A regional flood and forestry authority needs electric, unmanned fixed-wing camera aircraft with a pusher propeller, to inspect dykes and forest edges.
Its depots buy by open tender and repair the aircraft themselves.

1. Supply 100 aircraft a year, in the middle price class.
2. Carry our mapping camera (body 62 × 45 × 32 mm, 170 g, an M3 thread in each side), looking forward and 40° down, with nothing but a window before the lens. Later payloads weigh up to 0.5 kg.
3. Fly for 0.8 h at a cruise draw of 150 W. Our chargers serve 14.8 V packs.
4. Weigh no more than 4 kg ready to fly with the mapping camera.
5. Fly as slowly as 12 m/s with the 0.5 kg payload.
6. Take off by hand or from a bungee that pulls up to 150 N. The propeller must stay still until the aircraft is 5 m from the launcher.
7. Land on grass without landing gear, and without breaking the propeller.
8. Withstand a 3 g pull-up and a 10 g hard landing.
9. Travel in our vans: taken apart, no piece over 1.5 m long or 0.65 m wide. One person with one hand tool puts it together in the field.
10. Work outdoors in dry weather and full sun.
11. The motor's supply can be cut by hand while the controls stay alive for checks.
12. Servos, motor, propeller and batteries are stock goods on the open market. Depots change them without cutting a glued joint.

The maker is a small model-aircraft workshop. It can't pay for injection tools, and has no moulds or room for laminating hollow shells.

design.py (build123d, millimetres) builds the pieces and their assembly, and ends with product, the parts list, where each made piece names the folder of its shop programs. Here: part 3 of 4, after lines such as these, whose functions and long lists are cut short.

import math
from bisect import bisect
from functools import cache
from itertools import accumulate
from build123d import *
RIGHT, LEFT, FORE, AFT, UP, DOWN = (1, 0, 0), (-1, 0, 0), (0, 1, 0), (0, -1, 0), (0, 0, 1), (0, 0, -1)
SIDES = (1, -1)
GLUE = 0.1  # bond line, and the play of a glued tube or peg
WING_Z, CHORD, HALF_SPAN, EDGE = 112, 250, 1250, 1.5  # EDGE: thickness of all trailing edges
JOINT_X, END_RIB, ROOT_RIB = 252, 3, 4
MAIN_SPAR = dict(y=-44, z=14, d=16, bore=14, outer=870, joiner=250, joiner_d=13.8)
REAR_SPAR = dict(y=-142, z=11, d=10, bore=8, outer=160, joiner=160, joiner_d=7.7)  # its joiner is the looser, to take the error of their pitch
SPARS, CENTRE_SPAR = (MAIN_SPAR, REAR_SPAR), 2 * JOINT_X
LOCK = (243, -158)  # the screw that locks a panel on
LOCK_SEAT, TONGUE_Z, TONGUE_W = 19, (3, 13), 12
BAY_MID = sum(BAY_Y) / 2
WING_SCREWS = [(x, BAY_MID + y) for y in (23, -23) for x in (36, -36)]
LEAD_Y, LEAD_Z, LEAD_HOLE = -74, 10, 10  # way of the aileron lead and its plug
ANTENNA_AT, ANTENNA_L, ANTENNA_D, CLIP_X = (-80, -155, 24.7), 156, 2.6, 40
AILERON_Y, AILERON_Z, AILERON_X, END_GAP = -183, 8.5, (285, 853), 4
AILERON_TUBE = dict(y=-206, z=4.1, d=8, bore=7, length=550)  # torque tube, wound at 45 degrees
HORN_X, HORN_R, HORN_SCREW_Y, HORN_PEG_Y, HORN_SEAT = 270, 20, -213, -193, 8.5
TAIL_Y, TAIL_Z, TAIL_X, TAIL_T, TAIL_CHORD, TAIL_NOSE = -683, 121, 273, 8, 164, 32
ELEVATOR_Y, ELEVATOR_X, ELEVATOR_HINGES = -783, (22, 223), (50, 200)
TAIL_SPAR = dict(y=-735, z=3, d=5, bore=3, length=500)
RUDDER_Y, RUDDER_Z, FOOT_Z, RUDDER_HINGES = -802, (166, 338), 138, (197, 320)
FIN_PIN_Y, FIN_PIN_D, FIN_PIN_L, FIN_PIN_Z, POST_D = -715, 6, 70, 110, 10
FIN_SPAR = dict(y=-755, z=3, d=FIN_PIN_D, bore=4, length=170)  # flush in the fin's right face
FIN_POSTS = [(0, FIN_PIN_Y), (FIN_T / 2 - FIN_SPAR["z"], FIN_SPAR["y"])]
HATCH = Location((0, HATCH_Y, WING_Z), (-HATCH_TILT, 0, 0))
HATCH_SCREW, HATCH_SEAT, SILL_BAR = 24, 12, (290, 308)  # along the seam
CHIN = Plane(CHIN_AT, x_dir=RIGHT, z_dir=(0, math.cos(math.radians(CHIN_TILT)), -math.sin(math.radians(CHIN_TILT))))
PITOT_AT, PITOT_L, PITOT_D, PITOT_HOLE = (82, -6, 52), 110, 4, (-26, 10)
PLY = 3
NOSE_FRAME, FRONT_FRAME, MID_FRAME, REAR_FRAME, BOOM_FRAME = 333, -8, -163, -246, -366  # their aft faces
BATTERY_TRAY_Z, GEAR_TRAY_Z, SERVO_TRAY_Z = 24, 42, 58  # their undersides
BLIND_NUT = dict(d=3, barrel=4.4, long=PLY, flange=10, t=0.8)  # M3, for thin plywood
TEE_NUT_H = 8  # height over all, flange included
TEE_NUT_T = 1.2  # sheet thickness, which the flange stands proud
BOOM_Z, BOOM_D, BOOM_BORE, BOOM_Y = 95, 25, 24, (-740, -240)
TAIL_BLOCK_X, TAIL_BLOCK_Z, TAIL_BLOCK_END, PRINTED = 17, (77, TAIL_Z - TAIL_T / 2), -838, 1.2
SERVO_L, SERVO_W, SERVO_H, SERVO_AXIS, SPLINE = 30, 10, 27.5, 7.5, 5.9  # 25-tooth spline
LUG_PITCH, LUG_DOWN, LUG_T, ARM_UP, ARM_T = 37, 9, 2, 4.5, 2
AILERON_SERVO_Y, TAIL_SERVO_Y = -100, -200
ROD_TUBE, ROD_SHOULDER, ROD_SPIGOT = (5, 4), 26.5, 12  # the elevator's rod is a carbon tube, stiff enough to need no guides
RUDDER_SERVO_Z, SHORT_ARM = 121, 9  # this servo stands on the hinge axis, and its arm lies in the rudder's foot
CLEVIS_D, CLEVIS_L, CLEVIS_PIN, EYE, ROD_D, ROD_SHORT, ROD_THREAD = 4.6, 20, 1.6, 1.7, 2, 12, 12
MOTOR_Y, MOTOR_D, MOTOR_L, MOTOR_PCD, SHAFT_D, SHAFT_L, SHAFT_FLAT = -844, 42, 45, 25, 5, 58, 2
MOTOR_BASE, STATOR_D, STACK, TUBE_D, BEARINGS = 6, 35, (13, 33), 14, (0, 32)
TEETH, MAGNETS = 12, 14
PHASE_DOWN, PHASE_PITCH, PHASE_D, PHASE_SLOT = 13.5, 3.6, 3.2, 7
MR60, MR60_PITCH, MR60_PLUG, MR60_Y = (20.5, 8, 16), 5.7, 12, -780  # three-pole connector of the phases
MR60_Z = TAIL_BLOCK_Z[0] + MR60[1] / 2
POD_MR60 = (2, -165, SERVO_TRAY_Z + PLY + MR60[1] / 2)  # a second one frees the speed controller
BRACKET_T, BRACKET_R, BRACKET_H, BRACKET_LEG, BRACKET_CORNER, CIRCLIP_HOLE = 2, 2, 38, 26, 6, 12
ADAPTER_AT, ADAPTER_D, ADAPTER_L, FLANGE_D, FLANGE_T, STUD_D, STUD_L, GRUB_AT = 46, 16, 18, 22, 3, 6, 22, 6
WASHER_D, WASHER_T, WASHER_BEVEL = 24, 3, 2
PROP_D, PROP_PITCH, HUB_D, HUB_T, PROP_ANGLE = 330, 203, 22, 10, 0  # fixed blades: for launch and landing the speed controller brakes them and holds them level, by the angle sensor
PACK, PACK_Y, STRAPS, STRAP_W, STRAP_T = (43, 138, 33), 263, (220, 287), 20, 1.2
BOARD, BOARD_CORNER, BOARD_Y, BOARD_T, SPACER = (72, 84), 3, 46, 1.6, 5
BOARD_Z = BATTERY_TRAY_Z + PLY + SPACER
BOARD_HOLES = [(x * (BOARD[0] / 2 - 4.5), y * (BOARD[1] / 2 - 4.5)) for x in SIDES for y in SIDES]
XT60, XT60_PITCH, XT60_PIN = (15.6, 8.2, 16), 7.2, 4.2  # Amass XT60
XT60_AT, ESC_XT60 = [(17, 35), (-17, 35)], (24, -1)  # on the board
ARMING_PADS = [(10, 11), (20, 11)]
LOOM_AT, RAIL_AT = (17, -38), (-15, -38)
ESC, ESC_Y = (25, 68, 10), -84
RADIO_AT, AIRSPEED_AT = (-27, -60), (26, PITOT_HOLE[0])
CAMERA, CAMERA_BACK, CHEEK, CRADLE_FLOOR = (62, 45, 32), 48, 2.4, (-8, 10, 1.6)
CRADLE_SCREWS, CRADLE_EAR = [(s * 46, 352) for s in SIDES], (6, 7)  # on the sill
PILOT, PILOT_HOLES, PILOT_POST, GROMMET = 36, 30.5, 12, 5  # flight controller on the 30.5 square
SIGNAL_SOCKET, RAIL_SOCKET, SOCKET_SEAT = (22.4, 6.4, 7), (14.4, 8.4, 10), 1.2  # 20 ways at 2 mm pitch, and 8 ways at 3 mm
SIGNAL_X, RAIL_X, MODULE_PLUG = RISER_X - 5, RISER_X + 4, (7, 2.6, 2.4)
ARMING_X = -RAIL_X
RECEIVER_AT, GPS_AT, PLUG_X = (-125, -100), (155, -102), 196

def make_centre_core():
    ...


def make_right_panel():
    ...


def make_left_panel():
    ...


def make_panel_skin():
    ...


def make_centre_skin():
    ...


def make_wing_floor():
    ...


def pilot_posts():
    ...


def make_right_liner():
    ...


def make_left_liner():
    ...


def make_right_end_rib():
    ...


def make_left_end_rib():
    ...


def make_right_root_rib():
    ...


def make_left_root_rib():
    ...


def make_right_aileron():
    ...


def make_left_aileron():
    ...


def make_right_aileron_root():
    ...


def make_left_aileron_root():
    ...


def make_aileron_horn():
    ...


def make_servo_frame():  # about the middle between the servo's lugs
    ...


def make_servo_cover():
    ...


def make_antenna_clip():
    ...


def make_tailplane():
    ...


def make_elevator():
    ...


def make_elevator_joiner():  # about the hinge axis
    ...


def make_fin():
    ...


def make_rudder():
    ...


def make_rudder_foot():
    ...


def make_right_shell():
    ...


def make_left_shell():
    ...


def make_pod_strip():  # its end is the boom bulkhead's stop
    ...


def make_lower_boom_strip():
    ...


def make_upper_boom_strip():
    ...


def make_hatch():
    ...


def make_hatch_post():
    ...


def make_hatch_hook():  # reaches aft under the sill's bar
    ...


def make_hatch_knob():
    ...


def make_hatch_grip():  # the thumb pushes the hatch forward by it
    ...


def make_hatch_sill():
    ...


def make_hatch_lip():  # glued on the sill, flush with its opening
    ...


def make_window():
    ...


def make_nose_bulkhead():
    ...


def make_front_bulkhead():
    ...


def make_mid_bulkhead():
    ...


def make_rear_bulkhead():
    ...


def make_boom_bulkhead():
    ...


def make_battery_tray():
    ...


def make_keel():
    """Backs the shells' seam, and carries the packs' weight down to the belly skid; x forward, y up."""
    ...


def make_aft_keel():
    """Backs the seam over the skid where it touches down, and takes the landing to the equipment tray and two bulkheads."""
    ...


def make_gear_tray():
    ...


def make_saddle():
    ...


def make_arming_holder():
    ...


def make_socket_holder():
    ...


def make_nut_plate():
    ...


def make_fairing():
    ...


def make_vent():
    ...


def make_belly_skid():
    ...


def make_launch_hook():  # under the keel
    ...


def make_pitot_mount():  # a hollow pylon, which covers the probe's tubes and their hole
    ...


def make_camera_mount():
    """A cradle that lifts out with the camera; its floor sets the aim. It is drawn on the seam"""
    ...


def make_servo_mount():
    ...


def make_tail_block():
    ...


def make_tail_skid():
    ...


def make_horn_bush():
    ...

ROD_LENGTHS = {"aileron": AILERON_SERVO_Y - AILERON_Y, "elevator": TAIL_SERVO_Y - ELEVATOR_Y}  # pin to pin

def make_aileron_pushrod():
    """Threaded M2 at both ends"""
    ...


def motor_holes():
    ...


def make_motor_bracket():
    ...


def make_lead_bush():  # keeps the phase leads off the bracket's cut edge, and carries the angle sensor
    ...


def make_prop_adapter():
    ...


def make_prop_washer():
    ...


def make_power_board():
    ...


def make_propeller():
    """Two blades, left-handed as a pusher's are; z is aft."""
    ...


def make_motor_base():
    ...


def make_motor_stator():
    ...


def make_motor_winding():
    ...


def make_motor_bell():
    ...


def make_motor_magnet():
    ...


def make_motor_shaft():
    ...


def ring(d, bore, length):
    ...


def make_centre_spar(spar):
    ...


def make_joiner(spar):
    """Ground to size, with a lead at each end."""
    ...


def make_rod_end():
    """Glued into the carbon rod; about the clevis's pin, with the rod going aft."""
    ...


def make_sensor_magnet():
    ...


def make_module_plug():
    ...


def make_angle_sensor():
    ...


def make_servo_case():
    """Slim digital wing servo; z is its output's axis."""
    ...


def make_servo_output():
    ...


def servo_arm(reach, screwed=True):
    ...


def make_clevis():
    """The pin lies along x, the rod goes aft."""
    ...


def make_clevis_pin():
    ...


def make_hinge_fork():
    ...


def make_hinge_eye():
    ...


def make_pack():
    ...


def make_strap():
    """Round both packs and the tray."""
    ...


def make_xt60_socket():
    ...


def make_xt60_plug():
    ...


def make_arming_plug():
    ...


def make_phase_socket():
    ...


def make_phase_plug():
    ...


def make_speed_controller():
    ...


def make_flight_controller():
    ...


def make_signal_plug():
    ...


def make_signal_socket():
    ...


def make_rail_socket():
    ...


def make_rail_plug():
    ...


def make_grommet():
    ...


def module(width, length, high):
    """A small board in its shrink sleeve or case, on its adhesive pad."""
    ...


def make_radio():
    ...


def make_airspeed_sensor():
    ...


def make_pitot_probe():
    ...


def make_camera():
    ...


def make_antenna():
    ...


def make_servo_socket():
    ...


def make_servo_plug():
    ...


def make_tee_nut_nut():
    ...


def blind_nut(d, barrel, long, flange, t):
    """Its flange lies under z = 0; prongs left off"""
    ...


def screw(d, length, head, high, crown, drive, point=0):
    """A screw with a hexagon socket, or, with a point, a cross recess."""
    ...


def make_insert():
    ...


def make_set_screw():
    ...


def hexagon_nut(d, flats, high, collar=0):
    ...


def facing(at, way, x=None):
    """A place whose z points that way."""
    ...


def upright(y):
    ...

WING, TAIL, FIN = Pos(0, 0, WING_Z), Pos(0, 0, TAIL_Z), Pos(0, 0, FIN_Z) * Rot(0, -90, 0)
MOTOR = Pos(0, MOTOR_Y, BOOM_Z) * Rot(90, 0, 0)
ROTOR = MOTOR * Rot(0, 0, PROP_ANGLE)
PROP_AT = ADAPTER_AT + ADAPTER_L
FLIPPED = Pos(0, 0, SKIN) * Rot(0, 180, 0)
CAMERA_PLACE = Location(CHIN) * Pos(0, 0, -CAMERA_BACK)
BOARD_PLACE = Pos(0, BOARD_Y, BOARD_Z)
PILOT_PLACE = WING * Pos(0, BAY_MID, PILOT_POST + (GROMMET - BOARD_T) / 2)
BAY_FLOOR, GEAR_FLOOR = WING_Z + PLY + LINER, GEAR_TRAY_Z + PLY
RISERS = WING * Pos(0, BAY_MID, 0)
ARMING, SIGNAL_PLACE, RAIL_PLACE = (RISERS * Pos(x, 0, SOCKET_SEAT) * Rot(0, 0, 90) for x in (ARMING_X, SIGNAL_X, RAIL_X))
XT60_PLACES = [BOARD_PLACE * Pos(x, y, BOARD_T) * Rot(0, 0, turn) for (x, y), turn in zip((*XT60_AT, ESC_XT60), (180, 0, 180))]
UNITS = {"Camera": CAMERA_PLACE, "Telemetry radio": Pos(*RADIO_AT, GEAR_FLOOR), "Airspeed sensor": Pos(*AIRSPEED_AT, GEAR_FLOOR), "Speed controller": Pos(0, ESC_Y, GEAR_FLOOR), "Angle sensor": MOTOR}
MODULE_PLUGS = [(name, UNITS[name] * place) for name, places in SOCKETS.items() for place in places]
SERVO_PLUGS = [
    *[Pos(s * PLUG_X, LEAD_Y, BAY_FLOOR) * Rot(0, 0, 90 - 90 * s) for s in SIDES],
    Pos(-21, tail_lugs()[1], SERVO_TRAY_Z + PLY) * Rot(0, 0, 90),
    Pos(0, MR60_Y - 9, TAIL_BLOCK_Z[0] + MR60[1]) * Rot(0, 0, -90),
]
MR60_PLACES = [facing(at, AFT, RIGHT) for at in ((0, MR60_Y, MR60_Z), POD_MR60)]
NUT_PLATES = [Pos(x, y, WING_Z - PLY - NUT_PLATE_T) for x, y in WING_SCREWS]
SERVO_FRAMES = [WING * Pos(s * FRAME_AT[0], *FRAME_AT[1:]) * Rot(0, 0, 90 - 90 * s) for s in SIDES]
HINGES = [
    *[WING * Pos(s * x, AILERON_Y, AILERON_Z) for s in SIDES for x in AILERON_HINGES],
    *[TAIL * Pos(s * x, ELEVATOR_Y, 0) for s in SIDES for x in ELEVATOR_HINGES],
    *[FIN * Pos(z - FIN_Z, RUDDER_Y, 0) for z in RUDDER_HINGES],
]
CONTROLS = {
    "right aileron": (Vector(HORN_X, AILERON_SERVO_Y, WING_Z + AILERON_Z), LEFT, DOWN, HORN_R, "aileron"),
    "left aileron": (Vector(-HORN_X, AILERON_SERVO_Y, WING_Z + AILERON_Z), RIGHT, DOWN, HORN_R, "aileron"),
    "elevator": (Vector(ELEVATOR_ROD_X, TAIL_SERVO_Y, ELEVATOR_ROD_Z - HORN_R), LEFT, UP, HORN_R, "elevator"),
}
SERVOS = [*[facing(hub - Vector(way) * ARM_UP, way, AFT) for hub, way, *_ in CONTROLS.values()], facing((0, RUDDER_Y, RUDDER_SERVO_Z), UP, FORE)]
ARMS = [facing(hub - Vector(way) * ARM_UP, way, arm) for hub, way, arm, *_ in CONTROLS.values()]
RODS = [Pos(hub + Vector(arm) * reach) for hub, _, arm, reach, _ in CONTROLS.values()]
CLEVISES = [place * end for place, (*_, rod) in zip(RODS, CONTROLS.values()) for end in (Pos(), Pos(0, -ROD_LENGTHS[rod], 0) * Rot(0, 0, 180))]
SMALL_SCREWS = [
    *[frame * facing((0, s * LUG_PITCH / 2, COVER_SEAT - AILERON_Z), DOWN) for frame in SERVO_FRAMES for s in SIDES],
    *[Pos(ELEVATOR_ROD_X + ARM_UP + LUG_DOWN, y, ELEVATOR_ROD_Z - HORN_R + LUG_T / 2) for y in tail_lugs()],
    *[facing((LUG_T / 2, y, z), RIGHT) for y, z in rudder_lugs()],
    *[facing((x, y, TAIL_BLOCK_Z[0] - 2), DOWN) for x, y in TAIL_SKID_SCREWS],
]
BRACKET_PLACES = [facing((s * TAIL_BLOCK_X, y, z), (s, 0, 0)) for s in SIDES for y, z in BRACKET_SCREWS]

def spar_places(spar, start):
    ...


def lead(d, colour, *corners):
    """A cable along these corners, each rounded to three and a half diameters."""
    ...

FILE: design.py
def harness():
    power, signal, top = 4.2, 1.6, BOARD_Z + BOARD_T
    red, black, white, orange = "red rubber", "black rubber", "white plastic", "orange plastic"
    on_board = lambda at, z=top: (at[0], BOARD_Y + at[1], z)
    at = lambda place, *spot: tuple((place * Pos(*spot)).position)
    into = lambda n, run: [at(MODULE_PLUGS[n - 1][1], 0, 0, MODULE_PLUG[2] + out) for out in (run, 0)]  # a module's plug
    servo_lead = lambda n, x: at(SERVO_PLUGS[n - 1], x, 0, 2.3)
    plugged, seat, leads = top + XT60[2] + 8, WING_Z + SOCKET_SEAT, []
    for (x, y), s in zip(XT60_AT, SIDES):  # packs to their plugs
        for k, colour in ((-s, red), (s, black)):
            pin, tab = x + k * XT60_PITCH / 2, s * PACK[0] / 2 + k * 4
            leads.append(lead(power, colour, on_board((pin, y), plugged), on_board((pin, y), 74), (pin, 128, 74), (tab, 165, 48), (tab, PACK_Y - PACK[1] / 2, 48)))
    for pad, k, z in zip(ARMING_PADS, SIDES, (91, 85)):  # power board to the arming socket, and back
        y = BAY_MID + k * XT60_PITCH / 2
        leads.append(lead(power, red, on_board(pad), on_board(pad, z), (ARMING_X, -36 + 4 * k, z), (ARMING_X, y, z), (ARMING_X, y, seat - 3.5)))
    for k, colour in ((-1, red), (1, black)):  # power board to the speed controller
        pin = (ESC_XT60[0] + k * XT60_PITCH / 2, ESC_XT60[1])
        leads.append(lead(power, colour, on_board(pin, plugged), on_board(pin, 73), (pin[0] - 14, 2, 73), (5 * k, -34, 51.5), (5 * k, ESC_Y + ESC[1] / 2 - 1, 51.5)))
    for k, colour in zip((-1, 0, 1), (red, "yellow rubber", black)):  # phases: speed controller to the first connector, through the boom tube to the second, and on to the motor
        run = [(-212, 66), (-232, BOOM_Z - 7.5), (BOOM_Y[0] - 8, BOOM_Z - 7.5), (MR60_Y + 16, MR60_Z + 1)]
        close, wide, mated = k * PHASE_PITCH, k * MR60_PITCH, MR60[2] + MR60_PLUG
        (px, py, pz), end = POD_MR60, MR60_Y - mated
        leads.append(lead(PHASE_D, colour, (wide, ESC_Y - ESC[1] / 2, 48.5), (wide, -132, 48.5), (px + wide, -150, pz), (px + wide, py, pz)))
        leads.append(lead(PHASE_D, colour, (px + wide, py - mated, pz), (px + wide, py - mated - 5, pz), *[(close, y, z) for y, z in run], (wide, MR60_Y + 5, MR60_Z), (wide, MR60_Y, MR60_Z)))
        leads.append(lead(PHASE_D, colour, (wide, end, MR60_Z), (wide, end - 5, MR60_Z), (close, end - 17, BOOM_Z - PHASE_DOWN), (close, MOTOR_Y - STACK[0] + 4.5, BOOM_Z - PHASE_DOWN)))
    boom = lambda x, z: [(x, BOOM_Y[1] + 10, z), (x, BOOM_Y[0] - 12, z)]  # sleeved with the phase leads, clear of the elevator's rod
    signals = [  # down from the signal socket: to what height, and on from there
        (black, 90, [(46, -20, 88), (50, 120, 70), (50, 275, 66), (20, 313, 66), *into(1, 9)]),  # camera
        (red, 81, [on_board(LOOM_AT, 81), on_board(LOOM_AT, top + 7)]),  # 5 V, volts and amps
        (white, 70, into(3, 11.6)),  # airspeed sensor
        (white, 64, [(21, ESC_Y - 6, 64), *into(4, 6)]),  # throttle
        (black, 73, into(2, 16.6)),  # telemetry radio
    ]
    rails = [  # likewise from the servo rail's socket
        (red, 77, [on_board(RAIL_AT, 77), on_board(RAIL_AT, top + 11)]),  # servo rail
        (orange, 78, [(-32, -148, 78), (-34, -228, 72), (-21, -232, servo_lead(3, 0)[2]), servo_lead(3, -9)]),  # elevator servo
        (orange, 88, [(-10, -150, 88), *boom(-6, BOOM_Z), servo_lead(4, -18), servo_lead(4, -9)]),  # rudder servo
    ]
    for x, group in ((SIGNAL_X, signals), (RAIL_X, rails)):
        for k, (colour, z, rest) in enumerate(group):
            y = BAY_MID + 3.2 * (len(group) // 2 - k)
            leads.append(lead(signal, colour, (x, y, seat), (x, y, z), *rest))
    x, y, z = at(SERVOS[2], SERVO_AXIS - SERVO_L, 0, 4 - SERVO_H)
    leads.append(lead(signal, orange, (x, y, z), (x, -142, z), (-21, -142, z - 8), (-21, -170, z - 8), servo_lead(3, 26), servo_lead(3, 14)))  # elevator servo to its plug
    x, y, z = at(SERVOS[3], SERVO_AXIS - SERVO_L, 3.5, 6 - SERVO_H)
    leads.append(lead(signal, orange, (x, y, z), (x, y - 6, z), (x, y - 6, servo_lead(4, 0)[2]), servo_lead(4, 21), servo_lead(4, 14)))  # rudder servo to its plug
    leads.append(lead(signal, white, *into(5, 6)[::-1], (21, ESC_Y - 22, 66), (-8, -150, 82), (-8, -205, 82), *boom(0, BOOM_Z - 2.5), (13.2, -785, BOOM_Z), *into(6, 5.8)))  # speed controller to the angle sensor
    plug = PILOT_PLACE.position.Z + BOARD_T
    for colour, x, high, s in ((white, SIGNAL_X, SIGNAL_SOCKET[2] + 4, -1), (red, RAIL_X, RAIL_SOCKET[2] + 7, 1)):  # the flight controller's own two looms
        y, pad = BAY_MID + 3 * s, (16, BAY_MID + 9.5 * s)
        leads.append(lead(signal, colour, (x, y, seat + high), (x, y, plug + 10), (*pad, plug + 10), (*pad, plug)))
    front, z, low = BAY_MID + PILOT / 2 + 4, plug + 3, BAY_FLOOR + 2.3
    for s, (x, y), half in ((1, GPS_AT, 16), (-1, RECEIVER_AT, 12)):
        leads.append(lead(signal, black, (s * 7.5, front, z), (s * 7.5, front + 6, z), (x - s * (half + 24), front + 6, z - 5), (x - s * (half + 12), y, low + 1), (x - s * half, y, low + 1)))
        leads.append(lead(signal, red if s > 0 else black, (s * 2.5, front, z), (s * 2.5, front + 8.5, z), (s * 160, front + 8.5, z - 8), (s * 176, LEAD_Y, low), (s * (PLUG_X - 9), LEAD_Y, low)))
        way, end = WING_Z + LEAD_Z, AILERON_SERVO_Y + SERVO_L - SERVO_AXIS
        leads.append(lead(signal, black, (s * (PLUG_X + 14), LEAD_Y, low), (s * 214, LEAD_Y, low), (s * 222, LEAD_Y, way), (s * 259, LEAD_Y, way), (s * 270, -63, way), (s * 299, -63, way - 1), (s * 299, end, way - 1)))
    x, y, z = ANTENNA_AT
    leads.append(lead(1.4, black, (RECEIVER_AT[0], RECEIVER_AT[1] - 7, low + 1), (RECEIVER_AT[0], -119, low + 1), (x, -119, WING_Z + 28), (x, -135, WING_Z + 27.5), (x, y + 9, WING_Z + z)))
    for s in SIDES:  # pitot and static tubes
        z = PITOT_AT[2] + s * 1.6
        leads.append(lead(2.8, "clear", (AIRSPEED_AT[0] + 13, AIRSPEED_AT[1], z), (PITOT_AT[0], AIRSPEED_AT[1], z), (*PITOT_AT[:2], z)))
    return leads


if __name__ == "__main__":
    panel_skin, centre_skin, elevator, nut_plate = make_panel_skin(), make_centre_skin(), make_elevator(), make_nut_plate()
    horn, frame, cover, clip, lip, aileron_rod = make_aileron_horn(), make_servo_frame(), make_servo_cover(), make_antenna_clip(), make_hatch_lip(), make_aileron_pushrod()
    fork, eye, clevis, pin, magnet = make_hinge_fork(), make_hinge_eye(), make_clevis(), make_clevis_pin(), make_motor_magnet()
    case, output, long_arm, horn_bush = make_servo_case(), make_servo_output(), servo_arm(HORN_R), make_horn_bush()
    pack, strap, socket, plug, grommet = make_pack(), make_strap(), make_xt60_socket(), make_xt60_plug(), make_grommet()
    phase_socket, phase_plug, rod_end, module_plug = make_phase_socket(), make_phase_plug(), make_rod_end(), make_module_plug()
    rod_length = ROD_LENGTHS["elevator"] - 2 * ROD_SHOULDER
    tapping = {length: screw(2.2, length, 4.2, 1.8, 1, 2.2, 1.76) for length in (9.5, 13)}
    button = {length: screw(3, length, 5.7, 1.65, 1.4, 2) for length in (6, 10, 16)}
    pilot_screw, wing_screw = screw(2.9, 13, 5.5, 2.4, 1.2, 3, 2.32), screw(5, 16, 8.5, 5, 0.5, 4)
    insert, lock_nut, small_nut, large_nut = make_insert(), hexagon_nut(ROD_D, 4, 1.6), blind_nut(**BLIND_NUT), make_tee_nut_nut()
    assembly = Compound(children=[
        make_right_shell(),  # Right shell-1
        make_left_shell(),  # Left shell-1
        HATCH * make_hatch(),  # Nose hatch-1
        HATCH * make_hatch_post(),  # Hatch post-1
        HATCH * make_hatch_hook(),  # Hatch hook-1
        make_hatch_knob(),  # Hatch knob-1
        make_hatch_grip(),  # Hatch grip-1
        HATCH * make_hatch_sill(),  # Hatch sill-1
        *[HATCH * turn * lip for turn in (Pos(), Pos(0, 0, PLY) * Rot(0, 180, 0))],  # Hatch lip
        make_pod_strip(),  # Pod seam strip-1
        make_lower_boom_strip(),  # Lower boom strip-1
        make_upper_boom_strip(),  # Upper boom strip-1
        Location(CHIN) * make_window(),  # Camera window-1
        upright(NOSE_FRAME) * make_nose_bulkhead(),  # Nose bulkhead-1
        upright(FRONT_FRAME) * make_front_bulkhead(),  # Front bulkhead-1
        upright(MID_FRAME) * make_mid_bulkhead(),  # Mid bulkhead-1
        upright(REAR_FRAME) * make_rear_bulkhead(),  # Rear bulkhead-1
        upright(BOOM_FRAME) * make_boom_bulkhead(),  # Boom bulkhead-1

        Pos(0, 0, BATTERY_TRAY_Z) * make_battery_tray(),  # Battery tray-1
        Location(Plane.YZ.offset(-PLY / 2)) * make_keel(),  # Keel-1
        Location(Plane.YZ.offset(-PLY / 2)) * make_aft_keel(),  # Aft keel-1
        Pos(0, 0, GEAR_TRAY_Z) * make_gear_tray(),  # Equipment tray-1
        Pos(0, 0, WING_Z - PLY) * make_saddle(),  # Wing saddle-1
        *[place * nut_plate for place in NUT_PLATES],  # Nut plate
        make_servo_mount(),  # Tail servo mount-1
        RISERS * make_arming_holder(),  # Arming holder-1
        RISERS * make_socket_holder(),  # Socket holder-1
        HATCH * make_camera_mount(),  # Camera mount-1
        make_vent(),  # Air vent-1
        make_belly_skid(),  # Belly skid-1
        make_launch_hook(),  # Launch hook-1
        make_pitot_mount(),  # Pitot mount-1
        facing((0, BOOM_Y[0], BOOM_Z), FORE) * ring(BOOM_D, BOOM_BORE, BOOM_Y[1] - BOOM_Y[0]),  # Boom tube-1
        make_tail_block(),  # Tail block-1
        make_tail_skid(),  # Tail skid-1
        WING * make_centre_core(),  # Wing centre section-1
        *[WING * turn * centre_skin for turn in (Pos(), FLIPPED)],  # Centre lower skin
        WING * make_wing_floor(),  # Wing floor-1
        WING * make_right_liner(),  # Right bay liner-1
        WING * make_left_liner(),  # Left bay liner-1
        WING * make_right_end_rib(),  # Right end rib-1
        WING * make_left_end_rib(),  # Left end rib-1
        make_fairing(),  # Wing fairing-1
        spar_places(MAIN_SPAR, -CENTRE_SPAR / 2)[0] * make_centre_spar(MAIN_SPAR),  # Centre main spar-1
        spar_places(REAR_SPAR, -CENTRE_SPAR / 2)[0] * make_centre_spar(REAR_SPAR),  # Centre rear spar-1
        WING * make_right_panel(),  # Right wing panel-1
        WING * make_left_panel(),  # Left wing panel-1
        *[WING * turn * panel_skin for turn in (Pos(), FLIPPED)],  # Panel lower skin
        WING * make_right_root_rib(),  # Right root rib-1
        WING * make_left_root_rib(),  # Left root rib-1
        *[place * ring(MAIN_SPAR["d"], MAIN_SPAR["bore"], MAIN_SPAR["outer"]) for place in spar_places(MAIN_SPAR, JOINT_X)],  # Panel main spar
        *[place * ring(REAR_SPAR["d"], REAR_SPAR["bore"], REAR_SPAR["outer"]) for place in spar_places(REAR_SPAR, JOINT_X)],  # Panel rear spar
        *[place * make_joiner(MAIN_SPAR) for place in spar_places(MAIN_SPAR, JOINT_X - MAIN_SPAR["joiner"] / 2)],  # Main joiner
        *[place * make_joiner(REAR_SPAR) for place in spar_places(REAR_SPAR, JOINT_X - REAR_SPAR["joiner"] / 2)],  # Rear joiner
        *[place * frame for place in SERVO_FRAMES],  # Servo frame
        *[place * cover for place in SERVO_FRAMES],  # Servo cover
        WING * make_right_aileron(),  # Right aileron-1
        WING * make_left_aileron(),  # Left aileron-1
        *[place * ring(AILERON_TUBE["d"], AILERON_TUBE["bore"], AILERON_TUBE["length"]) for place in spar_places(AILERON_TUBE, AILERON_X[0])],  # Aileron tube
        WING * make_right_aileron_root(),  # Right aileron root-1
        WING * make_left_aileron_root(),  # Left aileron root-1
        *[WING * Pos(s * HORN_X, 0, 0) * horn for s in SIDES],  # Aileron horn
        TAIL * make_tailplane(),  # Tailplane-1
        facing((-TAIL_SPAR["length"] / 2, TAIL_SPAR["y"], TAIL_BLOCK_Z[1] + TAIL_SPAR["z"]), RIGHT) * ring(TAIL_SPAR["d"], TAIL_SPAR["bore"], TAIL_SPAR["length"]),  # Tailplane spar-1
        *[TAIL * Rot(0, turn, 0) * elevator for turn in (0, 180)],  # Elevator half
        TAIL * Pos(0, ELEVATOR_Y, 0) * make_elevator_joiner(),  # Elevator joiner-1
        FIN * make_fin(),  # Fin-1
        Pos(*FIN_POSTS[0], FIN_PIN_Z) * ring(FIN_PIN_D, FIN_SPAR["bore"], FIN_PIN_L),  # Fin pin-1
        Pos(*FIN_POSTS[1], FIN_PIN_Z) * ring(FIN_PIN_D, FIN_SPAR["bore"], FIN_SPAR["length"]),  # Fin spar-1
        FIN * make_rudder(),  # Rudder-1
        FIN * make_rudder_foot(),  # Rudder foot-1
        *[place * facing((-ARM_T / 2, 0, 0), RIGHT) * horn_bush for place in CLEVISES[1::2]],  # Horn bush
        *[place * fork for place in HINGES],  # Hinge fork
        *[place * eye for place in HINGES],  # Hinge eye
        *[place * case for place in SERVOS],  # Servo case
        *[place * output for place in SERVOS],  # Servo output
        *[place * long_arm for place in ARMS],  # Long servo arm
        SERVOS[3] * Rot(0, 0, 180) * servo_arm(SHORT_ARM, screwed=False),  # Short servo arm-1
        *[place * aileron_rod for place in RODS[:2]],  # Aileron pushrod
        RODS[2] * facing((0, -ROD_SHOULDER, 0), AFT) * ring(*ROD_TUBE, rod_length),  # Elevator pushrod-1
        *[place * rod_end for place in CLEVISES[4:]],  # Rod end
        *[place * clevis for place in CLEVISES],  # Clevis
        *[place * pin for place in CLEVISES],  # Clevis pin
        *[place * facing((0, -CLEVIS_L, 0), AFT) * lock_nut for place in CLEVISES],  # Lock nut
        MOTOR * make_motor_bracket(),  # Motor bracket-1
        MOTOR * make_lead_bush(),  # Lead bush-1
        MOTOR * make_angle_sensor(),  # Angle sensor-1
        ROTOR * make_sensor_magnet(),  # Sensor magnet-1
        *[place * phase_socket for place in MR60_PLACES],  # Phase socket
        *[place * Pos(0, 0, MR60[2]) * phase_plug for place in MR60_PLACES],  # Phase plug
        MOTOR * make_motor_base(),  # Motor base-1
        MOTOR * make_motor_stator(),  # Motor stator-1
        MOTOR * make_motor_winding(),  # Motor winding-1
        *[MOTOR * Pos(0, 0, z) * ring(11, SHAFT_D + 0.04, 5) for z in BEARINGS],  # Motor bearing
        ROTOR * make_motor_bell(),  # Motor bell-1
        *[ROTOR * Rot(0, 0, 360 * k / MAGNETS) * magnet for k in range(MAGNETS)],  # Motor magnet
        ROTOR * make_motor_shaft(),  # Motor shaft-1
        ROTOR * Pos(0, 0, ADAPTER_AT) * make_prop_adapter(),  # Propeller adapter-1
        *[ROTOR * facing((0, s * (r + 5), ADAPTER_AT + GRUB_AT), (0, s, 0)) * make_set_screw() for s, r in ((1, SHAFT_FLAT), (-1, SHAFT_D / 2))],  # Set screw, thread lock
        ROTOR * Pos(0, 0, PROP_AT + HUB_T) * make_prop_washer(),  # Propeller washer-1
        ROTOR * Pos(0, 0, PROP_AT) * make_propeller(),  # Propeller-1
        ROTOR * Pos(0, 0, PROP_AT + HUB_T + WASHER_T) * hexagon_nut(STUD_D, 10, 5.2, 1.8),  # Propeller nut-1
        *[Pos(s * PACK[0] / 2, PACK_Y, BATTERY_TRAY_Z + PLY) * pack for s in SIDES],  # Battery
        *[Pos(0, y, BATTERY_TRAY_Z) * strap for y in STRAPS],  # Battery strap
        BOARD_PLACE * make_power_board(),  # Power board-1
        *[place * socket for place in XT60_PLACES[:2]],  # Battery socket
        *[place * Pos(0, 0, XT60[2]) * plug for place in XT60_PLACES[:2]],  # Battery plug
        XT60_PLACES[2] * socket,  # Drive socket-1
        XT60_PLACES[2] * Pos(0, 0, XT60[2]) * plug,  # Drive plug-1
        ARMING * socket,  # Arming socket-1
        ARMING * Pos(0, 0, XT60[2]) * make_arming_plug(),  # Arming plug-1
        SIGNAL_PLACE * make_signal_socket(),  # Signal socket-1
        RAIL_PLACE * make_rail_socket(),  # Rail socket-1
        RAIL_PLACE * Pos(0, 0, RAIL_SOCKET[2]) * make_rail_plug(),  # Rail plug-1
        *[place * module_plug for _, place in MODULE_PLUGS],  # Module plug
        UNITS["Speed controller"] * make_speed_controller(),  # Speed controller-1
        UNITS["Telemetry radio"] * make_radio(),  # Telemetry radio-1
        UNITS["Airspeed sensor"] * make_airspeed_sensor(),  # Airspeed sensor-1
        Pos(PITOT_AT) * make_pitot_probe(),  # Pitot probe-1
        CAMERA_PLACE * make_camera(),  # Camera-1
        PILOT_PLACE * make_flight_controller(),  # Flight controller-1
        *[WING * Pos(x, y, PILOT_POST) * grommet for x, y in pilot_posts()],  # Grommet
        *[place * make_signal_plug() for place in (SIGNAL_PLACE * Pos(0, 0, SIGNAL_SOCKET[2]), PILOT_PLACE * facing((0, PILOT / 2, BOARD_T + 3), FORE, RIGHT))],  # Signal plug
        Pos(*RECEIVER_AT, BAY_FLOOR) * module(24, 14, 6),  # Receiver-1
        Pos(*GPS_AT, BAY_FLOOR) * module(32, 32, 10),  # Satellite receiver-1
        WING * Pos(ANTENNA_AT) * make_antenna(),  # Antenna-1
        *[WING * Pos(ANTENNA_AT[0] + s * CLIP_X, 0, 0) * clip for s in SIDES],  # Antenna clip
        *[place * make_servo_socket() for place in SERVO_PLUGS],  # Servo socket
        *[place * make_servo_plug() for place in SERVO_PLUGS],  # Servo plug
        *[place * tapping[9.5] for place in SMALL_SCREWS],  # Small screw
        *[WING * Pos(s * HORN_X, HORN_SCREW_Y, HORN_SEAT) * tapping[13] for s in SIDES],  # Horn screw
        *[WING * Pos(x, y, PILOT_POST + GROMMET) * pilot_screw for x, y in pilot_posts()],  # Controller screw
        *[Pos(x, y, BAY_FLOOR + 1) * wing_screw for x, y in WING_SCREWS],  # Wing screw
        *[Pos(x, y, BAY_FLOOR) * ring(10, 5.3, 1) for x, y in WING_SCREWS],  # Wing washer
        *[place * Rot(180, 0, 0) * large_nut for place in NUT_PLATES],  # Wing blind nut
        *[WING * Pos(s * LOCK[0], LOCK[1], LOCK_SEAT) * button[10] for s in SIDES],  # Panel screw, thread lock
        *[WING * Pos(s * LOCK[0], LOCK[1], LOCK_SEAT) * insert for s in SIDES],  # Insert
        *[place * insert for place in BRACKET_PLACES],  # Insert
        *[place * Pos(0, 0, GLUE + BRACKET_T) * button[6] for place in BRACKET_PLACES],  # Bracket screw, thread lock
        *[MOTOR * facing((x, y, -BRACKET_T), DOWN) * button[6] for x, y in motor_holes()],  # Motor screw, thread lock
        *[CAMERA_PLACE * facing((s * (CAMERA[0] / 2 + CHEEK), 0, 0), (s, 0, 0)) * button[6] for s in SIDES],  # Camera screw, thread lock
        *[HATCH * Pos(x, y, CHEEK) * button[6] for x, y in CRADLE_SCREWS],  # Cradle screw, thread lock
        *[BOARD_PLACE * Pos(x, y, BOARD_T) * button[10] for x, y in BOARD_HOLES],  # Board screw, thread lock
        *[BOARD_PLACE * Pos(x, y, -SPACER) * ring(6, 3.2, SPACER) for x, y in BOARD_HOLES],  # Board spacer
        *[BOARD_PLACE * Pos(x, y, -SPACER - PLY) * small_nut for x, y in BOARD_HOLES],  # Blind nut
        *[HATCH * Pos(x, y, -PLY) * small_nut for x, y in ((0, HATCH_SCREW), *CRADLE_SCREWS)],  # Blind nut
        HATCH * Pos(0, HATCH_SCREW, HATCH_SEAT) * button[16],  # Hatch screw, thread lock-1
    ])

    PALE, BLACK = "#d8dade plastic", "#23262b plastic"
    MADE = {
        ("ASA", PALE): ["Right shell", "Left shell", "Nose hatch"],
        ("foam", "#d8dade paint"): ["Wing centre section", "Right wing panel", "Left wing panel", "Right aileron", "Left aileron", "Tailplane", "Elevator half", "Fin", "Rudder"],
        ("plywood", "#d8dade paint"): ["Centre lower skin", "Panel lower skin"],
        ("plywood", "plywood"): ["Hatch sill", "Hatch lip", "Nose bulkhead", "Front bulkhead", "Mid bulkhead", "Rear bulkhead", "Boom bulkhead", "Battery tray", "Keel", "Aft keel", "Equipment tray", "Wing saddle", "Nut plate", "Wing floor"],
        ("PA12", BLACK): ["Right end rib", "Left end rib", "Right root rib", "Left root rib", "Right aileron root", "Left aileron root", "Aileron horn", "Servo frame", "Elevator joiner", "Rudder foot", "Antenna clip", "Air vent", "Hatch hook", "Camera mount", "Tail servo mount", "Arming holder", "Socket holder", "Lead bush", "Right bay liner", "Left bay liner"],
        ("PA12", PALE): ["Wing fairing", "Servo cover", "Hatch post", "Hatch knob", "Hatch grip", "Pitot mount", "Belly skid", "Launch hook", "Tail skid", "Pod seam strip", "Lower boom strip", "Upper boom strip"],
        ("PA12", "#b4b6c0 plastic"): ["Tail block"],
        ("acrylic", "clear"): ["Camera window"],
        ("aluminium 5052-H32", "aluminium"): ["Motor bracket"],
        ("aluminium 7075-T6", "aluminium"): ["Propeller adapter"],
        ("aluminium 6061-T6", "gold anodised"): ["Propeller washer"],
        ("brass C360", "brass"): ["Horn bush"],
        ("stainless steel 304", "stainless steel"): ["Aileron pushrod"],
        ("FR4", "green plastic"): ["Power board"],
    }
    SERVO = "digital wing servo 30 x 10 x 27.5, coreless motor, metal gears, two ball bearings, potentiometer, 7.4 V, 0.44 N m, 1.2 A at stall"
    OUTRUNNER = "brushless outrunner motor 3520, 580 KV, 14.8 V, 40 A, 12 slots, 14 magnets, sensorless, shaft 5"
    HINGE, CLEVIS = "pinned nylon hinge point 3 x 36", "steel clevis M2 with pin 1.6"

    def bought(name, material, finish, grams, *threads):
        return {"bought": name, "material": material, "finish": finish, "grams": grams, **({"threads": list(threads)} if threads else {})}

    def tapped(d, pitch, start, end, male=False):
        return {"male": male, "d": d, "pitch": pitch, "from": list(start), "to": list(end)}

    def carbon(d, bore, length, kind="roll-wrapped"):
        return bought(f"carbon fibre tube {d:g} x {bore:g} x {length:g}, {kind}", "carbon fibre", "black plastic", round(math.pi / 4 * (d * d - bore * bore) * length * 0.00155, 1))

    def copies(name, *numbers):
        return [f"{name}-{n}" for n in numbers]

    def one(*names):
        return [name if name[-1].isdigit() or name[0] == "@" else f"{name}-1" for name in names]

    def joined(how, piece, *others):
        return [[*one(piece, other), how] for other in others]

    def put(what, way=None, travel=40):
        names = one(*([what] if isinstance(what, str) else what))
        return {"put": names, "from": list(way), "travel": travel} if way else {"put": names}

    def group(name, *steps):
        return {"group": name, "steps": list(steps)}

    def hinges(numbers, way):
        return [put([f"Hinge fork-{n}", f"Hinge eye-{n}"], way, 25) for n in numbers]

    def rod_ends(n):
        return [put(f"{name}-{k}", way, 12) for k, way in ((2 * n - 1, FORE), (2 * n, AFT)) for name in ("Lock nut", "Clevis")]

    def servo(n):
        return group(f"servo {n}", put([f"Servo case-{n}", f"Servo output-{n}"]), put(f"Long servo arm-{n}", list(CONTROLS.values())[n - 1][1], 10))

    def panel_steps(n, side):
        out, back, Side = (SIDES[n - 1], 0, 0), (-SIDES[n - 1], 0, 0), side.title()
        return [
            group(
                f"{side} panel", put(f"{Side} wing panel"), put([f"Panel main spar-{n}", f"Panel rear spar-{n}"], DOWN), put(f"Servo frame-{n}", DOWN), put(f"Panel lower skin-{n}", DOWN, 10),
                put(f"{Side} root rib", back, 20), put([f"Main joiner-{n}", f"Rear joiner-{n}"], back, 170),  # the joiners' glue sets while they are plugged into the centre section
                group(f"{side} aileron", put(f"{Side} aileron"), put(f"Aileron tube-{n}", DOWN, 15), put(f"{Side} aileron root", back, 25), put(f"Aileron horn-{n}", DOWN, 10), put(f"Horn bush-{n}", out, 5), put(f"Horn screw-{n}", UP, 25), *hinges(range(3 * n - 2, 3 * n + 1), FORE)),
                put(f"@{side} aileron", AFT), servo(n), put(f"@servo {n}", DOWN), put(f"Servo cover-{n}", DOWN), put(copies("Small screw", 2 * n - 1, 2 * n), DOWN, 20),
                group(f"{side} rod", put(f"Aileron pushrod-{n}"), *rod_ends(n)), put(f"@{side} rod", DOWN, 15), put(copies("Clevis pin", 2 * n - 1, 2 * n), out, 8),
            ),
            put(f"@{side} panel", out, 140), put(f"Panel screw, thread lock-{n}", UP, 20), put(f"Servo plug-{n}", out, 10),
        ]

    def panel_joins(n, side):
        Side = side.title()
        return [
            *joined("glue", f"{Side} wing panel", f"Panel main spar-{n}", f"Panel rear spar-{n}", f"Servo frame-{n}", f"Panel lower skin-{n}", f"{Side} root rib", *copies("Hinge fork", *range(3 * n - 2, 3 * n + 1))),
            *joined("glue", f"{Side} root rib", f"Panel main spar-{n}", f"Panel rear spar-{n}"), *joined("glue", f"Panel main spar-{n}", f"Main joiner-{n}"), *joined("glue", f"Panel rear spar-{n}", f"Rear joiner-{n}"),
            *joined("glue", f"{Side} aileron", f"{Side} aileron root", f"Aileron tube-{n}", *copies("Hinge eye", 3 * n - 1, 3 * n)), *joined("glue", f"{Side} aileron root", f"Aileron tube-{n}", f"Hinge eye-{3 * n - 2}"),
            *joined("glue", f"{Side} end rib", "Wing centre section", "Centre main spar", "Centre rear spar"), *joined("glue", f"{Side} bay liner", "Wing centre section", "Wing floor", f"Servo socket-{n}"),
            *joined("press", f"{Side} end rib", f"Insert-{n}"), *joined("press", f"Battery socket-{n}", f"Battery plug-{n}"),
            *joined("solder", "Power board", f"Battery socket-{n}"), *joined("press", ("Signal socket", "Flight controller")[n - 1], f"Signal plug-{n}"), *joined("glue", f"Antenna clip-{n}", "Wing centre section", "Antenna"),
            *joined("glue", f"{Side} shell", "Nose bulkhead", "Front bulkhead", "Mid bulkhead", "Rear bulkhead", "Boom bulkhead", "Keel", "Aft keel", "Wing saddle", "Hatch sill", "Camera window", "Belly skid", "Launch hook", "Tail block"),
            *joined("glue", f"{Side} shell", "Pod seam strip", "Lower boom strip", "Upper boom strip"), *joined("glue", "Hatch sill", f"Hatch lip-{n}"), *joined("glue", "Elevator pushrod", f"Rod end-{n}"),
            *joined("glue", f"Elevator half-{n}", "Elevator joiner", *copies("Hinge eye", 2 * n + 5, 2 * n + 6)), *joined("glue", ("Fin pin", "Fin spar")[n - 1], "Fin", "Tail block"),
            *joined("tie", f"Battery strap-{n}", "Battery tray", "Battery-1", "Battery-2"),
        ]

    SURFACES = {  # hinge, its axis, travel, what moves with it, its pushrod
        "right aileron": ((HORN_X, AILERON_Y, WING_Z + AILERON_Z), RIGHT, [-20, 15], one("Right aileron", "Aileron tube-1", "Right aileron root", "Aileron horn-1", "Horn screw-1", *copies("Hinge eye", 1, 2, 3)), ["Aileron pushrod-1"]),
        "left aileron": ((-HORN_X, AILERON_Y, WING_Z + AILERON_Z), RIGHT, [-20, 15], one("Left aileron", "Aileron tube-2", "Left aileron root", "Aileron horn-2", "Horn screw-2", *copies("Hinge eye", 4, 5, 6)), ["Aileron pushrod-2"]),
        "elevator": ((0, ELEVATOR_Y, TAIL_Z), RIGHT, [-20, 20], one("Elevator half-1", "Elevator half-2", "Elevator joiner", *copies("Hinge eye", 7, 8, 9, 10)), one("Elevator pushrod", "Rod end-1", "Rod end-2")),
    }
    bodies, joints, loops = {"frame": one("Right shell", "Left shell")}, [], []
    for n, (name, (at, axis, travel, moving, rod)) in enumerate(SURFACES.items(), 1):
        bodies[name] = [*moving, f"Horn bush-{n}"]
        bodies[f"{name} servo"] = [f"Servo output-{n}", f"Long servo arm-{n}"]
        bodies[f"{name} rod"] = [*rod, *copies("Clevis", 2 * n - 1, 2 * n), *copies("Clevis pin", 2 * n - 1, 2 * n), *copies("Lock nut", 2 * n - 1, 2 * n)]
        joints += [
            {"name": name, "type": "hinge", "on": "frame", "moves": name, "at": at, "axis": axis, "range": travel},
            {"name": f"{name} servo", "type": "hinge", "on": "frame", "moves": f"{name} servo", "at": CONTROLS[name][0], "axis": axis},
            {"name": f"{name} rod", "type": "hinge", "on": f"{name} servo", "moves": f"{name} rod", "at": CLEVISES[2 * n - 2].position, "axis": axis},
        ]
        loops.append({"between": [f"{name} rod", name], "at": CLEVISES[2 * n - 1].position, "axis": axis})
    bodies["rudder"] = one("Rudder", "Rudder foot", "Servo output-4", "Short servo arm", *copies("Hinge eye", 11, 12))
    joints.append({"name": "rudder", "type": "hinge", "on": "frame", "moves": "rudder", "at": (0, RUDDER_Y, FOOT_Z), "axis": UP, "range": [-25, 25]})
    drives = [{"joint": name, "by": [f"Servo case-{n}", f"Servo output-{n}"], "rated": 0.15, "peak": 0.44, "speed": 460, "brake": False} for n, name in enumerate([*SURFACES, "rudder"], 1)]
    bodies["propeller"] = one("Motor bell", "Motor shaft", *copies("Motor magnet", *range(1, MAGNETS + 1)), "Sensor magnet", "Propeller adapter", *copies("Set screw, thread lock", 1, 2), "Propeller washer", "Propeller", "Propeller nut")
    joints.append({"name": "propeller", "type": "hinge", "on": "frame", "moves": "propeller", "at": MOTOR.position, "axis": AFT})
    drives.append({"joint": "propeller", "by": one("Motor stator", "Motor bell"), "rated": 0.47, "peak": 0.63, "speed": 51000, "brake": False})  # at 30 and 40 A; it is braked and parked by its windings, and has no brake of its own
    seam, seam_up = Plane(HATCH).y_dir, Plane(HATCH).z_dir

    product = {
        "name": "Fixed-wing pusher UAV, camera aircraft",
        "yearly": 100,
        "pieces": {
            **{name: {"folder": name.lower().replace(" ", "_"), "material": material, "finish": finish} for (material, finish), names in MADE.items() for name in names},
            "Boom tube": carbon(BOOM_D, BOOM_BORE, BOOM_Y[1] - BOOM_Y[0]),
            **{f"Centre {name} spar": carbon(spar["d"], spar["bore"], CENTRE_SPAR, "roll-wrapped, bore H9, mouths chamfered") for name, spar in zip(("main", "rear"), SPARS)},
            **{f"Panel {name} spar": carbon(spar["d"], spar["bore"], spar["outer"]) for name, spar in zip(("main", "rear"), SPARS)},
            **{f"{name} joiner": carbon(spar["joiner_d"], spar["bore"] - 2, spar["joiner"], "centreless ground to h9, ends tapered") for name, spar in zip(("Main", "Rear"), SPARS)},
            "Aileron tube": carbon(AILERON_TUBE["d"], AILERON_TUBE["bore"], AILERON_TUBE["length"], "wound at 45 degrees"),
            "Elevator pushrod": carbon(*ROD_TUBE, rod_length),
            "Rod end": bought("glue-in rod end M2 for a 4 mm bore", "steel", "zinc steel", 1.7, tapped(ROD_D, 0.4, (0, -ROD_SHORT, 0), (0, -ROD_SHORT - ROD_THREAD, 0), True)),
            "Tailplane spar": carbon(TAIL_SPAR["d"], TAIL_SPAR["bore"], TAIL_SPAR["length"]),
            **{name: carbon(FIN_PIN_D, FIN_SPAR["bore"], length) for name, length in (("Fin pin", FIN_PIN_L), ("Fin spar", FIN_SPAR["length"]))},
            "Hinge fork": bought(HINGE, "PA6", "light grey plastic", 0.15),
            "Hinge eye": bought(HINGE, "PA6", "light grey plastic", 0.15),
            "Servo case": bought(SERVO, "aluminium", "black plastic", 18),
            "Servo output": bought(SERVO, "steel", "brass", 1.5),
            "Long servo arm": bought(SERVO, "PA6-GF30", "white plastic", 0.7),
            "Short servo arm": bought(SERVO, "PA6-GF30", "white plastic", 0.5),
            "Clevis": bought(CLEVIS, "steel", "zinc steel", 1.4, tapped(2, 0.4, (0, -CLEVIS_L, 0), (0, 10 - CLEVIS_L, 0))),
            "Clevis pin": bought(CLEVIS, "steel", "zinc steel", 0.07),
            "Motor base": bought(OUTRUNNER, "aluminium", "black anodised", 21, *[tapped(3, 0.5, (x, y, 0), (x, y, MOTOR_BASE)) for x, y in motor_holes()]),
            "Motor stator": bought(OUTRUNNER, "electrical steel", "steel", 62),
            "Motor winding": bought(OUTRUNNER, "copper", "copper", 28),
            "Motor bearing": bought(OUTRUNNER, "bearing steel", "steel", 1.8),
            "Motor bell": bought(OUTRUNNER, "aluminium and steel", "black anodised", 38),
            "Motor magnet": bought(OUTRUNNER, "neodymium", "nickel", 1.8),
            "Motor shaft": bought(OUTRUNNER, "steel", "steel", 9),
            "Propeller": bought("pusher propeller 13 x 8 inch, two blades, bore 6", "PA6-GF30", "#74747f plastic", 25),
            "Lock nut": {"bought": "ISO4032 M2"},
            "Propeller nut": {"bought": "ISO7040 M6", "finish": "brass"},
            "Set screw, thread lock": {"bought": "ISO4026 M3x5"},
            "Battery": bought("lithium polymer battery pack 4S, 14.8 V, 5.2 Ah, with balance lead", "lithium cells", "blue plastic", 512),
            "Battery strap": bought("hook-and-loop battery strap 20 x 300, with buckle and non-slip rubber face", "fabric", "black fabric", 5),
            "Battery socket": bought("XT60 connector, male, 60 A", "PA6", "yellow plastic", 3.5),
            "Battery plug": bought("XT60 connector, female, 60 A", "PA6", "yellow plastic", 3.5),
            "Drive socket": bought("XT60 connector, male, 60 A", "PA6", "black plastic", 3.5),
            "Drive plug": bought("XT60 connector, female, 60 A", "PA6", "black plastic", 3.5),
            "Arming socket": bought("XT60 connector, male, 60 A, for leads", "PA6", "#d9962e plastic", 3.5),
            "Arming plug": bought("XT60 arming plug, bridged, 60 A, main switch of the motor", "PA6", "#d9962e plastic", 5),
            "Phase socket": bought("MR60 connector, three poles, male, 60 A peak", "PA6", "yellow plastic", 3.5),
            "Phase plug": bought("MR60 connector, three poles, female, 60 A peak", "PA6", "yellow plastic", 3.5),
            "Speed controller": bought("brushless speed controller 40 A, 2 to 6 cells, with heat sink, brake, and propeller parking by an angle sensor", "circuit board", "black anodised", 39),
            "Angle sensor": bought("magnetic angle sensor board 10 x 14, 5 V", "circuit board", "green plastic", 0.8),
            "Sensor magnet": bought("encoder magnet 6 x 2.5, magnetised across its diameter", "neodymium", "nickel", 0.5),
            "Telemetry radio": bought("telemetry radio module 5 V 0.5 W with aerial", "circuit board", "black plastic", 14),
            "Airspeed sensor": bought("airspeed sensor module 5 V, I2C", "circuit board", "black plastic", 4),
            "Pitot probe": bought("pitot-static probe 4 x 110", "aluminium", "aluminium", 4),
            "Camera": bought("mapping camera 5 V 4 W with lens and memory card", "aluminium", "black plastic", 170, *[tapped(3, 0.5, (s * CAMERA[0] / 2, 0, 0), (s * (CAMERA[0] / 2 - 6), 0, 0)) for s in SIDES]),
            "Flight controller": bought("flight controller 36 x 36, 5 V 1.5 W, gyros, barometer, memory card", "circuit board", "#1d2a24 plastic", 10),
            "Grommet": bought("damping grommet M3 for a 4 mm hole", "silicone", "red rubber", 0.1),
            "Signal plug": bought("keyed crimp plug, 20 ways in two rows, 2 mm pitch, 2 A", "PA6", "white plastic", 1),
            "Signal socket": bought("keyed crimp socket, 20 ways in two rows, 2 mm pitch, 2 A", "PA6", "white plastic", 1.3),
            "Rail plug": bought("keyed crimp plug, 8 ways in two rows, 3 mm pitch, 7 A", "PA6", "white plastic", 1.6),
            "Rail socket": bought("keyed crimp socket, 8 ways in two rows, 3 mm pitch, 7 A", "PA6", "white plastic", 1.6),
            "Module plug": bought("keyed crimp plug, 4 ways, 1.25 mm pitch", "PA6", "white plastic", 0.15),
            "Receiver": bought("radio control receiver 868 MHz, 5 V", "circuit board", "black plastic", 3),
            "Satellite receiver": bought("satellite receiver with compass 32 x 32 x 10, 5 V", "circuit board", "#2e323a plastic", 14.5),
            "Antenna": bought("T antenna 868 MHz", "copper in plastic", "#2b2d45 plastic", 3.5),
            "Servo socket": bought("servo extension socket, 3 pins", "PA6", "black plastic", 0.6),
            "Servo plug": bought("servo plug, 3 pins", "PA6", "black plastic", 0.4),
            "Small screw": {"bought": "TAPPING 2.2x9.5"},
            "Horn screw": {"bought": "TAPPING 2.2x13"},
            "Controller screw": {"bought": "TAPPING 2.9x13"},
            "Wing screw": bought("nylon socket cap screw M5 x 16", "PA6", "black plastic", 0.7, tapped(5, 0.8, (0, 0, 0), (0, 0, -16), True)),
            "Wing washer": {"bought": "NYLON M5"},
            "Wing blind nut": bought("tee nut M5 x 8, four prongs, steel", "mild steel", "zinc steel", 2.7, tapped(5, 0.8, (0, 0, TEE_NUT_T - TEE_NUT_H), (0, 0, TEE_NUT_T))),
            "Blind nut": bought("blind nut M3 x 3", "mild steel", "zinc steel", 0.6, tapped(3, 0.5, (0, 0, -BLIND_NUT["t"]), (0, 0, BLIND_NUT["long"]))),
            "Insert": {"bought": "INSERT M3x4"},
            **{name: {"bought": "ISO7380 M3x6"} for name in ("Bracket screw, thread lock", "Motor screw, thread lock", "Camera screw, thread lock", "Cradle screw, thread lock")},
            **{name: {"bought": "ISO7380 M3x10"} for name in ("Panel screw, thread lock", "Board screw, thread lock")},
            "Hatch screw, thread lock": {"bought": "ISO7380 M3x16"},
            "Board spacer": bought("round spacer M3 x 5, bore 3.2, outside 6, nylon", "PA6", "white plastic", 0.1),
        },
        "bodies": bodies,
        "joints": joints,
        "loops": loops,
        "drives": drives,
        "tools": [{"on": "Camera-1", "at": CAMERA_PLACE.position, "payload_kg": 0.5}],  # a heavier camera comes on a cradle of its own; both packs stay, and slide 80 aft to balance it
        "balances": True,
        "joins": [
            *panel_joins(1, "right"), *panel_joins(2, "left"),
            *joined("glue", "Right shell", "Left shell", "Pitot mount"), *joined("glue", "Left shell", "Air vent"), *joined("glue", "Pitot mount", "Pitot probe"), *joined("glue", "Lead bush", "Motor bracket", "Angle sensor"),
            *joined("glue", "Battery tray", "Nose bulkhead", "Front bulkhead", "Keel"), *joined("glue", "Aft keel", "Front bulkhead", "Mid bulkhead", "Equipment tray"), *joined("glue", "Pod seam strip", "Mid bulkhead"),
            *joined("glue", "Equipment tray", "Front bulkhead", "Mid bulkhead", "Speed controller", "Telemetry radio", "Airspeed sensor"),
            *joined("glue", "Wing saddle", "Front bulkhead", "Mid bulkhead", "Arming holder", "Socket holder"), *joined("glue", "Tail servo mount", "Mid bulkhead", "Rear bulkhead"),
            *joined("glue", "Boom tube", "Rear bulkhead", "Boom bulkhead", "Tail block"), *joined("glue", "Nose hatch", "Hatch post", "Hatch hook", "Hatch knob", "Hatch grip"),
            *joined("glue", "Battery tray", *copies("Blind nut", 1, 2, 3, 4)), *joined("glue", "Hatch sill", *copies("Blind nut", 5, 6, 7)), *joined("press", "Tail block", *copies("Insert", 3, 4, 5, 6)),
            *joined("glue", "Wing centre section", "Centre main spar", "Centre rear spar", "Wing floor", "Wing fairing", *copies("Centre lower skin", 1, 2)),
            *[join for n in range(1, len(NUT_PLATES) + 1) for join in joined("glue", f"Nut plate-{n}", "Wing saddle", f"Wing blind nut-{n}")],
            *joined("glue", "Tail skid", "Phase socket-1"), *joined("glue", "Tail servo mount", "Phase socket-2", "Servo socket-3"), *joined("glue", "Phase socket-1", "Servo socket-4"), *[[f"Phase socket-{n}", f"Phase plug-{n}", "press"] for n in (1, 2)],
            *joined("glue", "Left bay liner", "Receiver"), *joined("glue", "Right bay liner", "Satellite receiver"), *joined("press", "Arming socket", "Arming plug"),
            *joined("glue", "Arming holder", "Arming socket"), *joined("glue", "Socket holder", "Signal socket", "Rail socket"), *joined("press", "Rail socket", "Rail plug"),
            *joined("solder", "Power board", "Drive socket"), *joined("press", "Drive socket", "Drive plug"), *joined("glue", "Motor shaft", "Sensor magnet"),
            *[[f"Servo socket-{n}", f"Servo plug-{n}", "press"] for n in range(1, len(SERVO_PLUGS) + 1)], *[[f"{unit}-1", f"Module plug-{n}", "press"] for n, (unit, _) in enumerate(MODULE_PLUGS, 1)],
            *joined("glue", "Tailplane", "Tail block", "Tailplane spar", "Fin", *copies("Hinge fork", 7, 8, 9, 10)), *joined("glue", "Fin", *copies("Hinge fork", 11, 12)),
            *joined("glue", "Rudder", "Rudder foot", *copies("Hinge eye", 11, 12)), *joined("glue", "Rudder foot", "Short servo arm"),
            *[[horn, f"Horn bush-{n}", "glue"] for n, horn in enumerate(one("Aileron horn-1", "Aileron horn-2", "Elevator joiner"), 1)],
            *[[f"Clevis-{n}", f"Clevis pin-{n}", "press"] for n in range(1, len(CLEVISES) + 1)],
        ],

        # Supply: two 4S packs in parallel, 14.8 V, 45 A at most, by XT60 plugs to the power board and through its shunt. Each of the three branches has its own fuse, so a fault in the drive leaves the controls alive.
        # The packs have no protection board: the flight controller reads their volts and amps and ends the flight, and they are charged out of the aircraft.
        # 14.8 V, 40 A: 60 A fuse, 12 AWG leads to the arming plug in the bay, which cuts the motor, and back; XT60 plug, speed controller, three 14 AWG phase leads with an MR60 connector at each end of the boom, motor.
        # The speed controller feeds and reads the angle sensor by a three-core lead through the boom. At a launch, by bungee or by hand, the blades stay parked until the aircraft is 5 m away.
        # 7.4 V, 5 A: 5 A fuse, step-down converter on the power board, XT30 plug, rail socket, flight controller's outputs, one three-core lead to each of the four servos, which take 4.8 A when all stall.
        # 5 V, 2 A: 3 A fuse, second converter, signal socket, flight controller; from it one lead each to receiver, satellite receiver, radio, airspeed sensor and camera.
        # Signal socket, 19 of 20 ways: power board 6, airspeed sensor 4, radio 4, camera 3, throttle 2. Rail socket, 8 ways: rail 2, elevator 3, rudder 3. Wing plug, 16 ways: satellite receiver 6, receiver 4, ailerons 6.
        "cables": harness(),
        "order": [
            put("Battery tray"), put("Keel", DOWN, 10), put(copies("Blind nut", 1, 2, 3, 4), DOWN, 10), put("Nose bulkhead", FORE, 10), put("Front bulkhead", AFT, 10), put("Equipment tray", AFT, 10), put("Aft keel", AFT, 10),
            put(["Speed controller", "Telemetry radio", "Airspeed sensor"], UP), put(copies("Module plug", 2, 3), UP, 10), put(copies("Module plug", 4, 5), RIGHT, 10),
            group(
                "saddle", put("Wing saddle"), put(copies("Nut plate", 1, 2, 3, 4), DOWN, 10), put(copies("Wing blind nut", 1, 2, 3, 4), DOWN, 10),
                put(["Arming holder", "Socket holder"], UP, 10), put(["Arming socket", "Signal socket", "Rail socket"], UP, 20),  # the crimped contacts click in from below
            ),
            put("@saddle", UP, 10), put("Mid bulkhead", AFT, 10), put("Tail servo mount", AFT, 10), put("Rear bulkhead", AFT, 10), put("Boom tube", AFT, 10), put("Pod seam strip", DOWN, 10), put("Boom bulkhead", AFT, 390),
            put(["Phase socket-2", "Servo socket-3"], UP, 50), put("Phase plug-2", AFT, 10), put("Servo plug-3", FORE, 10), servo(3), put("@servo 3", UP, 50), put(copies("Small screw", 5, 6), UP, 20),
            group("elevator rod", put("Elevator pushrod"), put("Rod end-1", FORE, 20), put("Rod end-2", AFT, 20), *rod_ends(3)), put("@elevator rod", AFT, 560), put("Clevis pin-5", RIGHT, 8),
            put(copies("Board spacer", 1, 2, 3, 4), UP, 10), group("power board", put("Power board"), put([*copies("Battery socket", 1, 2), "Drive socket"], UP, 10)), put("@power board", UP),
            put(copies("Board screw, thread lock", 1, 2, 3, 4), UP, 20), put("Drive plug", UP, 20),
            group("sill", put("Hatch sill"), put(copies("Blind nut", 5, 6, 7), -seam_up, 10), put(copies("Hatch lip", 1, 2), seam_up, 10)), put("@sill", seam_up, 50),
            group("right shell", put("Right shell"), put(["Lower boom strip", "Upper boom strip"], LEFT, 20)), put("@right shell", RIGHT, 80),
            group("left shell", put("Left shell"), put("Air vent", RIGHT, 60)), put("@left shell", LEFT, 80),
            put("Camera window", CHIN.z_dir, 10), put(["Belly skid", "Launch hook"], DOWN, 10), put("Pitot mount", RIGHT, 10), put("Pitot probe", FORE, 40),
            group("tail block", put("Tail block"), put(copies("Insert", 3, 4), RIGHT, 10), put(copies("Insert", 5, 6), LEFT, 10)), put("@tail block", AFT, 140),
            group(
                "tailplane", put("Tailplane"), put("Tailplane spar", DOWN, 10),
                group("elevator", put("Elevator joiner"), put("Horn bush-3", RIGHT, 5), put("Elevator half-1", RIGHT, 25), put("Elevator half-2", LEFT, 25), *hinges((7, 8, 9, 10), FORE)), put("@elevator", AFT, 90),
            ),
            put("@tailplane", UP, 50), put("Clevis pin-6", RIGHT, 20),
            group(
                "fin", put("Fin"), put("Fin pin", DOWN, 60), put("Fin spar", RIGHT, 15),
                group("rudder", put("Rudder"), put("Rudder foot", DOWN, 25), put("Short servo arm", DOWN, 10), *hinges((11, 12), FORE)), put("@rudder", AFT, 90),
            ),
            put("@fin", UP, 60), put(["Servo case-4", "Servo output-4"], DOWN, 60), put(copies("Small screw", 7, 8), RIGHT, 30),  # the servo, at its centre, pushes its spline up into the arm
            group(
                "motor", put(["Motor base", "Motor stator", "Motor winding", *copies("Motor bearing", 1, 2), "Motor bell", "Motor shaft", *copies("Motor magnet", *range(1, MAGNETS + 1))]), put("Sensor magnet", FORE, 10),
                group("bracket", put("Motor bracket"), put("Lead bush", FORE, 10), put("Angle sensor", UP, 25), put("Module plug-6", RIGHT, 5)), put("@bracket", FORE, 10), put(copies("Motor screw, thread lock", 1, 2, 3, 4), FORE, 35),
            ),
            put("@motor", AFT), put(copies("Bracket screw, thread lock", 1, 2), RIGHT, 10), put(copies("Bracket screw, thread lock", 3, 4), LEFT, 10),
            group("tail skid", put("Tail skid"), put("Phase socket-1", UP, 10), put("Phase plug-1", AFT, 10), put("Servo socket-4", UP, 10), put("Servo plug-4", AFT, 10)), put("@tail skid", DOWN, 20), put(copies("Small screw", 9, 10), DOWN, 20),
            put("Propeller adapter", AFT, 20), put("Set screw, thread lock-1", Plane(ROTOR).y_dir, 10), put("Set screw, thread lock-2", -Plane(ROTOR).y_dir, 10),
            group(
                "centre section", put("Wing centre section"), put(["Centre main spar", "Centre rear spar"], DOWN), put("Wing floor", DOWN, 10), put(copies("Centre lower skin", 1, 2), DOWN, 10),
                put("Right bay liner", UP), put("Left bay liner", UP), put("Right end rib", RIGHT), put("Left end rib", LEFT), put(copies("Insert", 1, 2), UP, 10), put("Wing fairing", UP),
                group("flight controller", put("Flight controller"), put(copies("Grommet", 1, 2, 3, 4), UP, 10), put("Signal plug-2", FORE, 10)), put("@flight controller", UP), put(copies("Controller screw", 1, 2, 3, 4), UP, 25),
                put(["Receiver", "Satellite receiver", "Antenna", *copies("Servo socket", 1, 2)], UP), put(copies("Antenna clip", 1, 2), UP, 10),
            ),
            put("@centre section", UP), put(copies("Wing washer", 1, 2, 3, 4), UP), put(copies("Wing screw", 1, 2, 3, 4), UP, 45),
            put(["Signal plug-1", "Rail plug"], UP, 20),
            *panel_steps(1, "right"), *panel_steps(2, "left"),
            *[{"put": [f"Battery-{n}"], "path": [[0, -60, 0], [0, 0, 110]]} for n in (1, 2)], {"put": copies("Battery strap", 1, 2), "in_place": "tied"}, put(copies("Battery plug", 1, 2), UP, 80),
            group("camera", put("Camera mount"), put("Camera", -CHIN.y_dir, 50), put("Camera screw, thread lock-1", RIGHT, 10), put("Camera screw, thread lock-2", LEFT, 10), put("Module plug-1", -CHIN.z_dir, 10)),
            {"put": ["@camera"], "path": [CHIN.z_dir * -14, seam_up * 60]}, put(copies("Cradle screw, thread lock", 1, 2), seam_up, 20),
            group("hatch", put("Nose hatch"), put(["Hatch post", "Hatch hook"], -seam_up, 45), put(["Hatch knob", "Hatch grip"], UP, 10)), {"put": ["@hatch"], "path": [seam * 7, seam_up * 50]}, put("Hatch screw, thread lock", seam_up, 35),
            put("Propeller", AFT, 30), put("Propeller washer", AFT, 15), put("Propeller nut", AFT, 15), put("Arming plug", UP, 20),
        ],
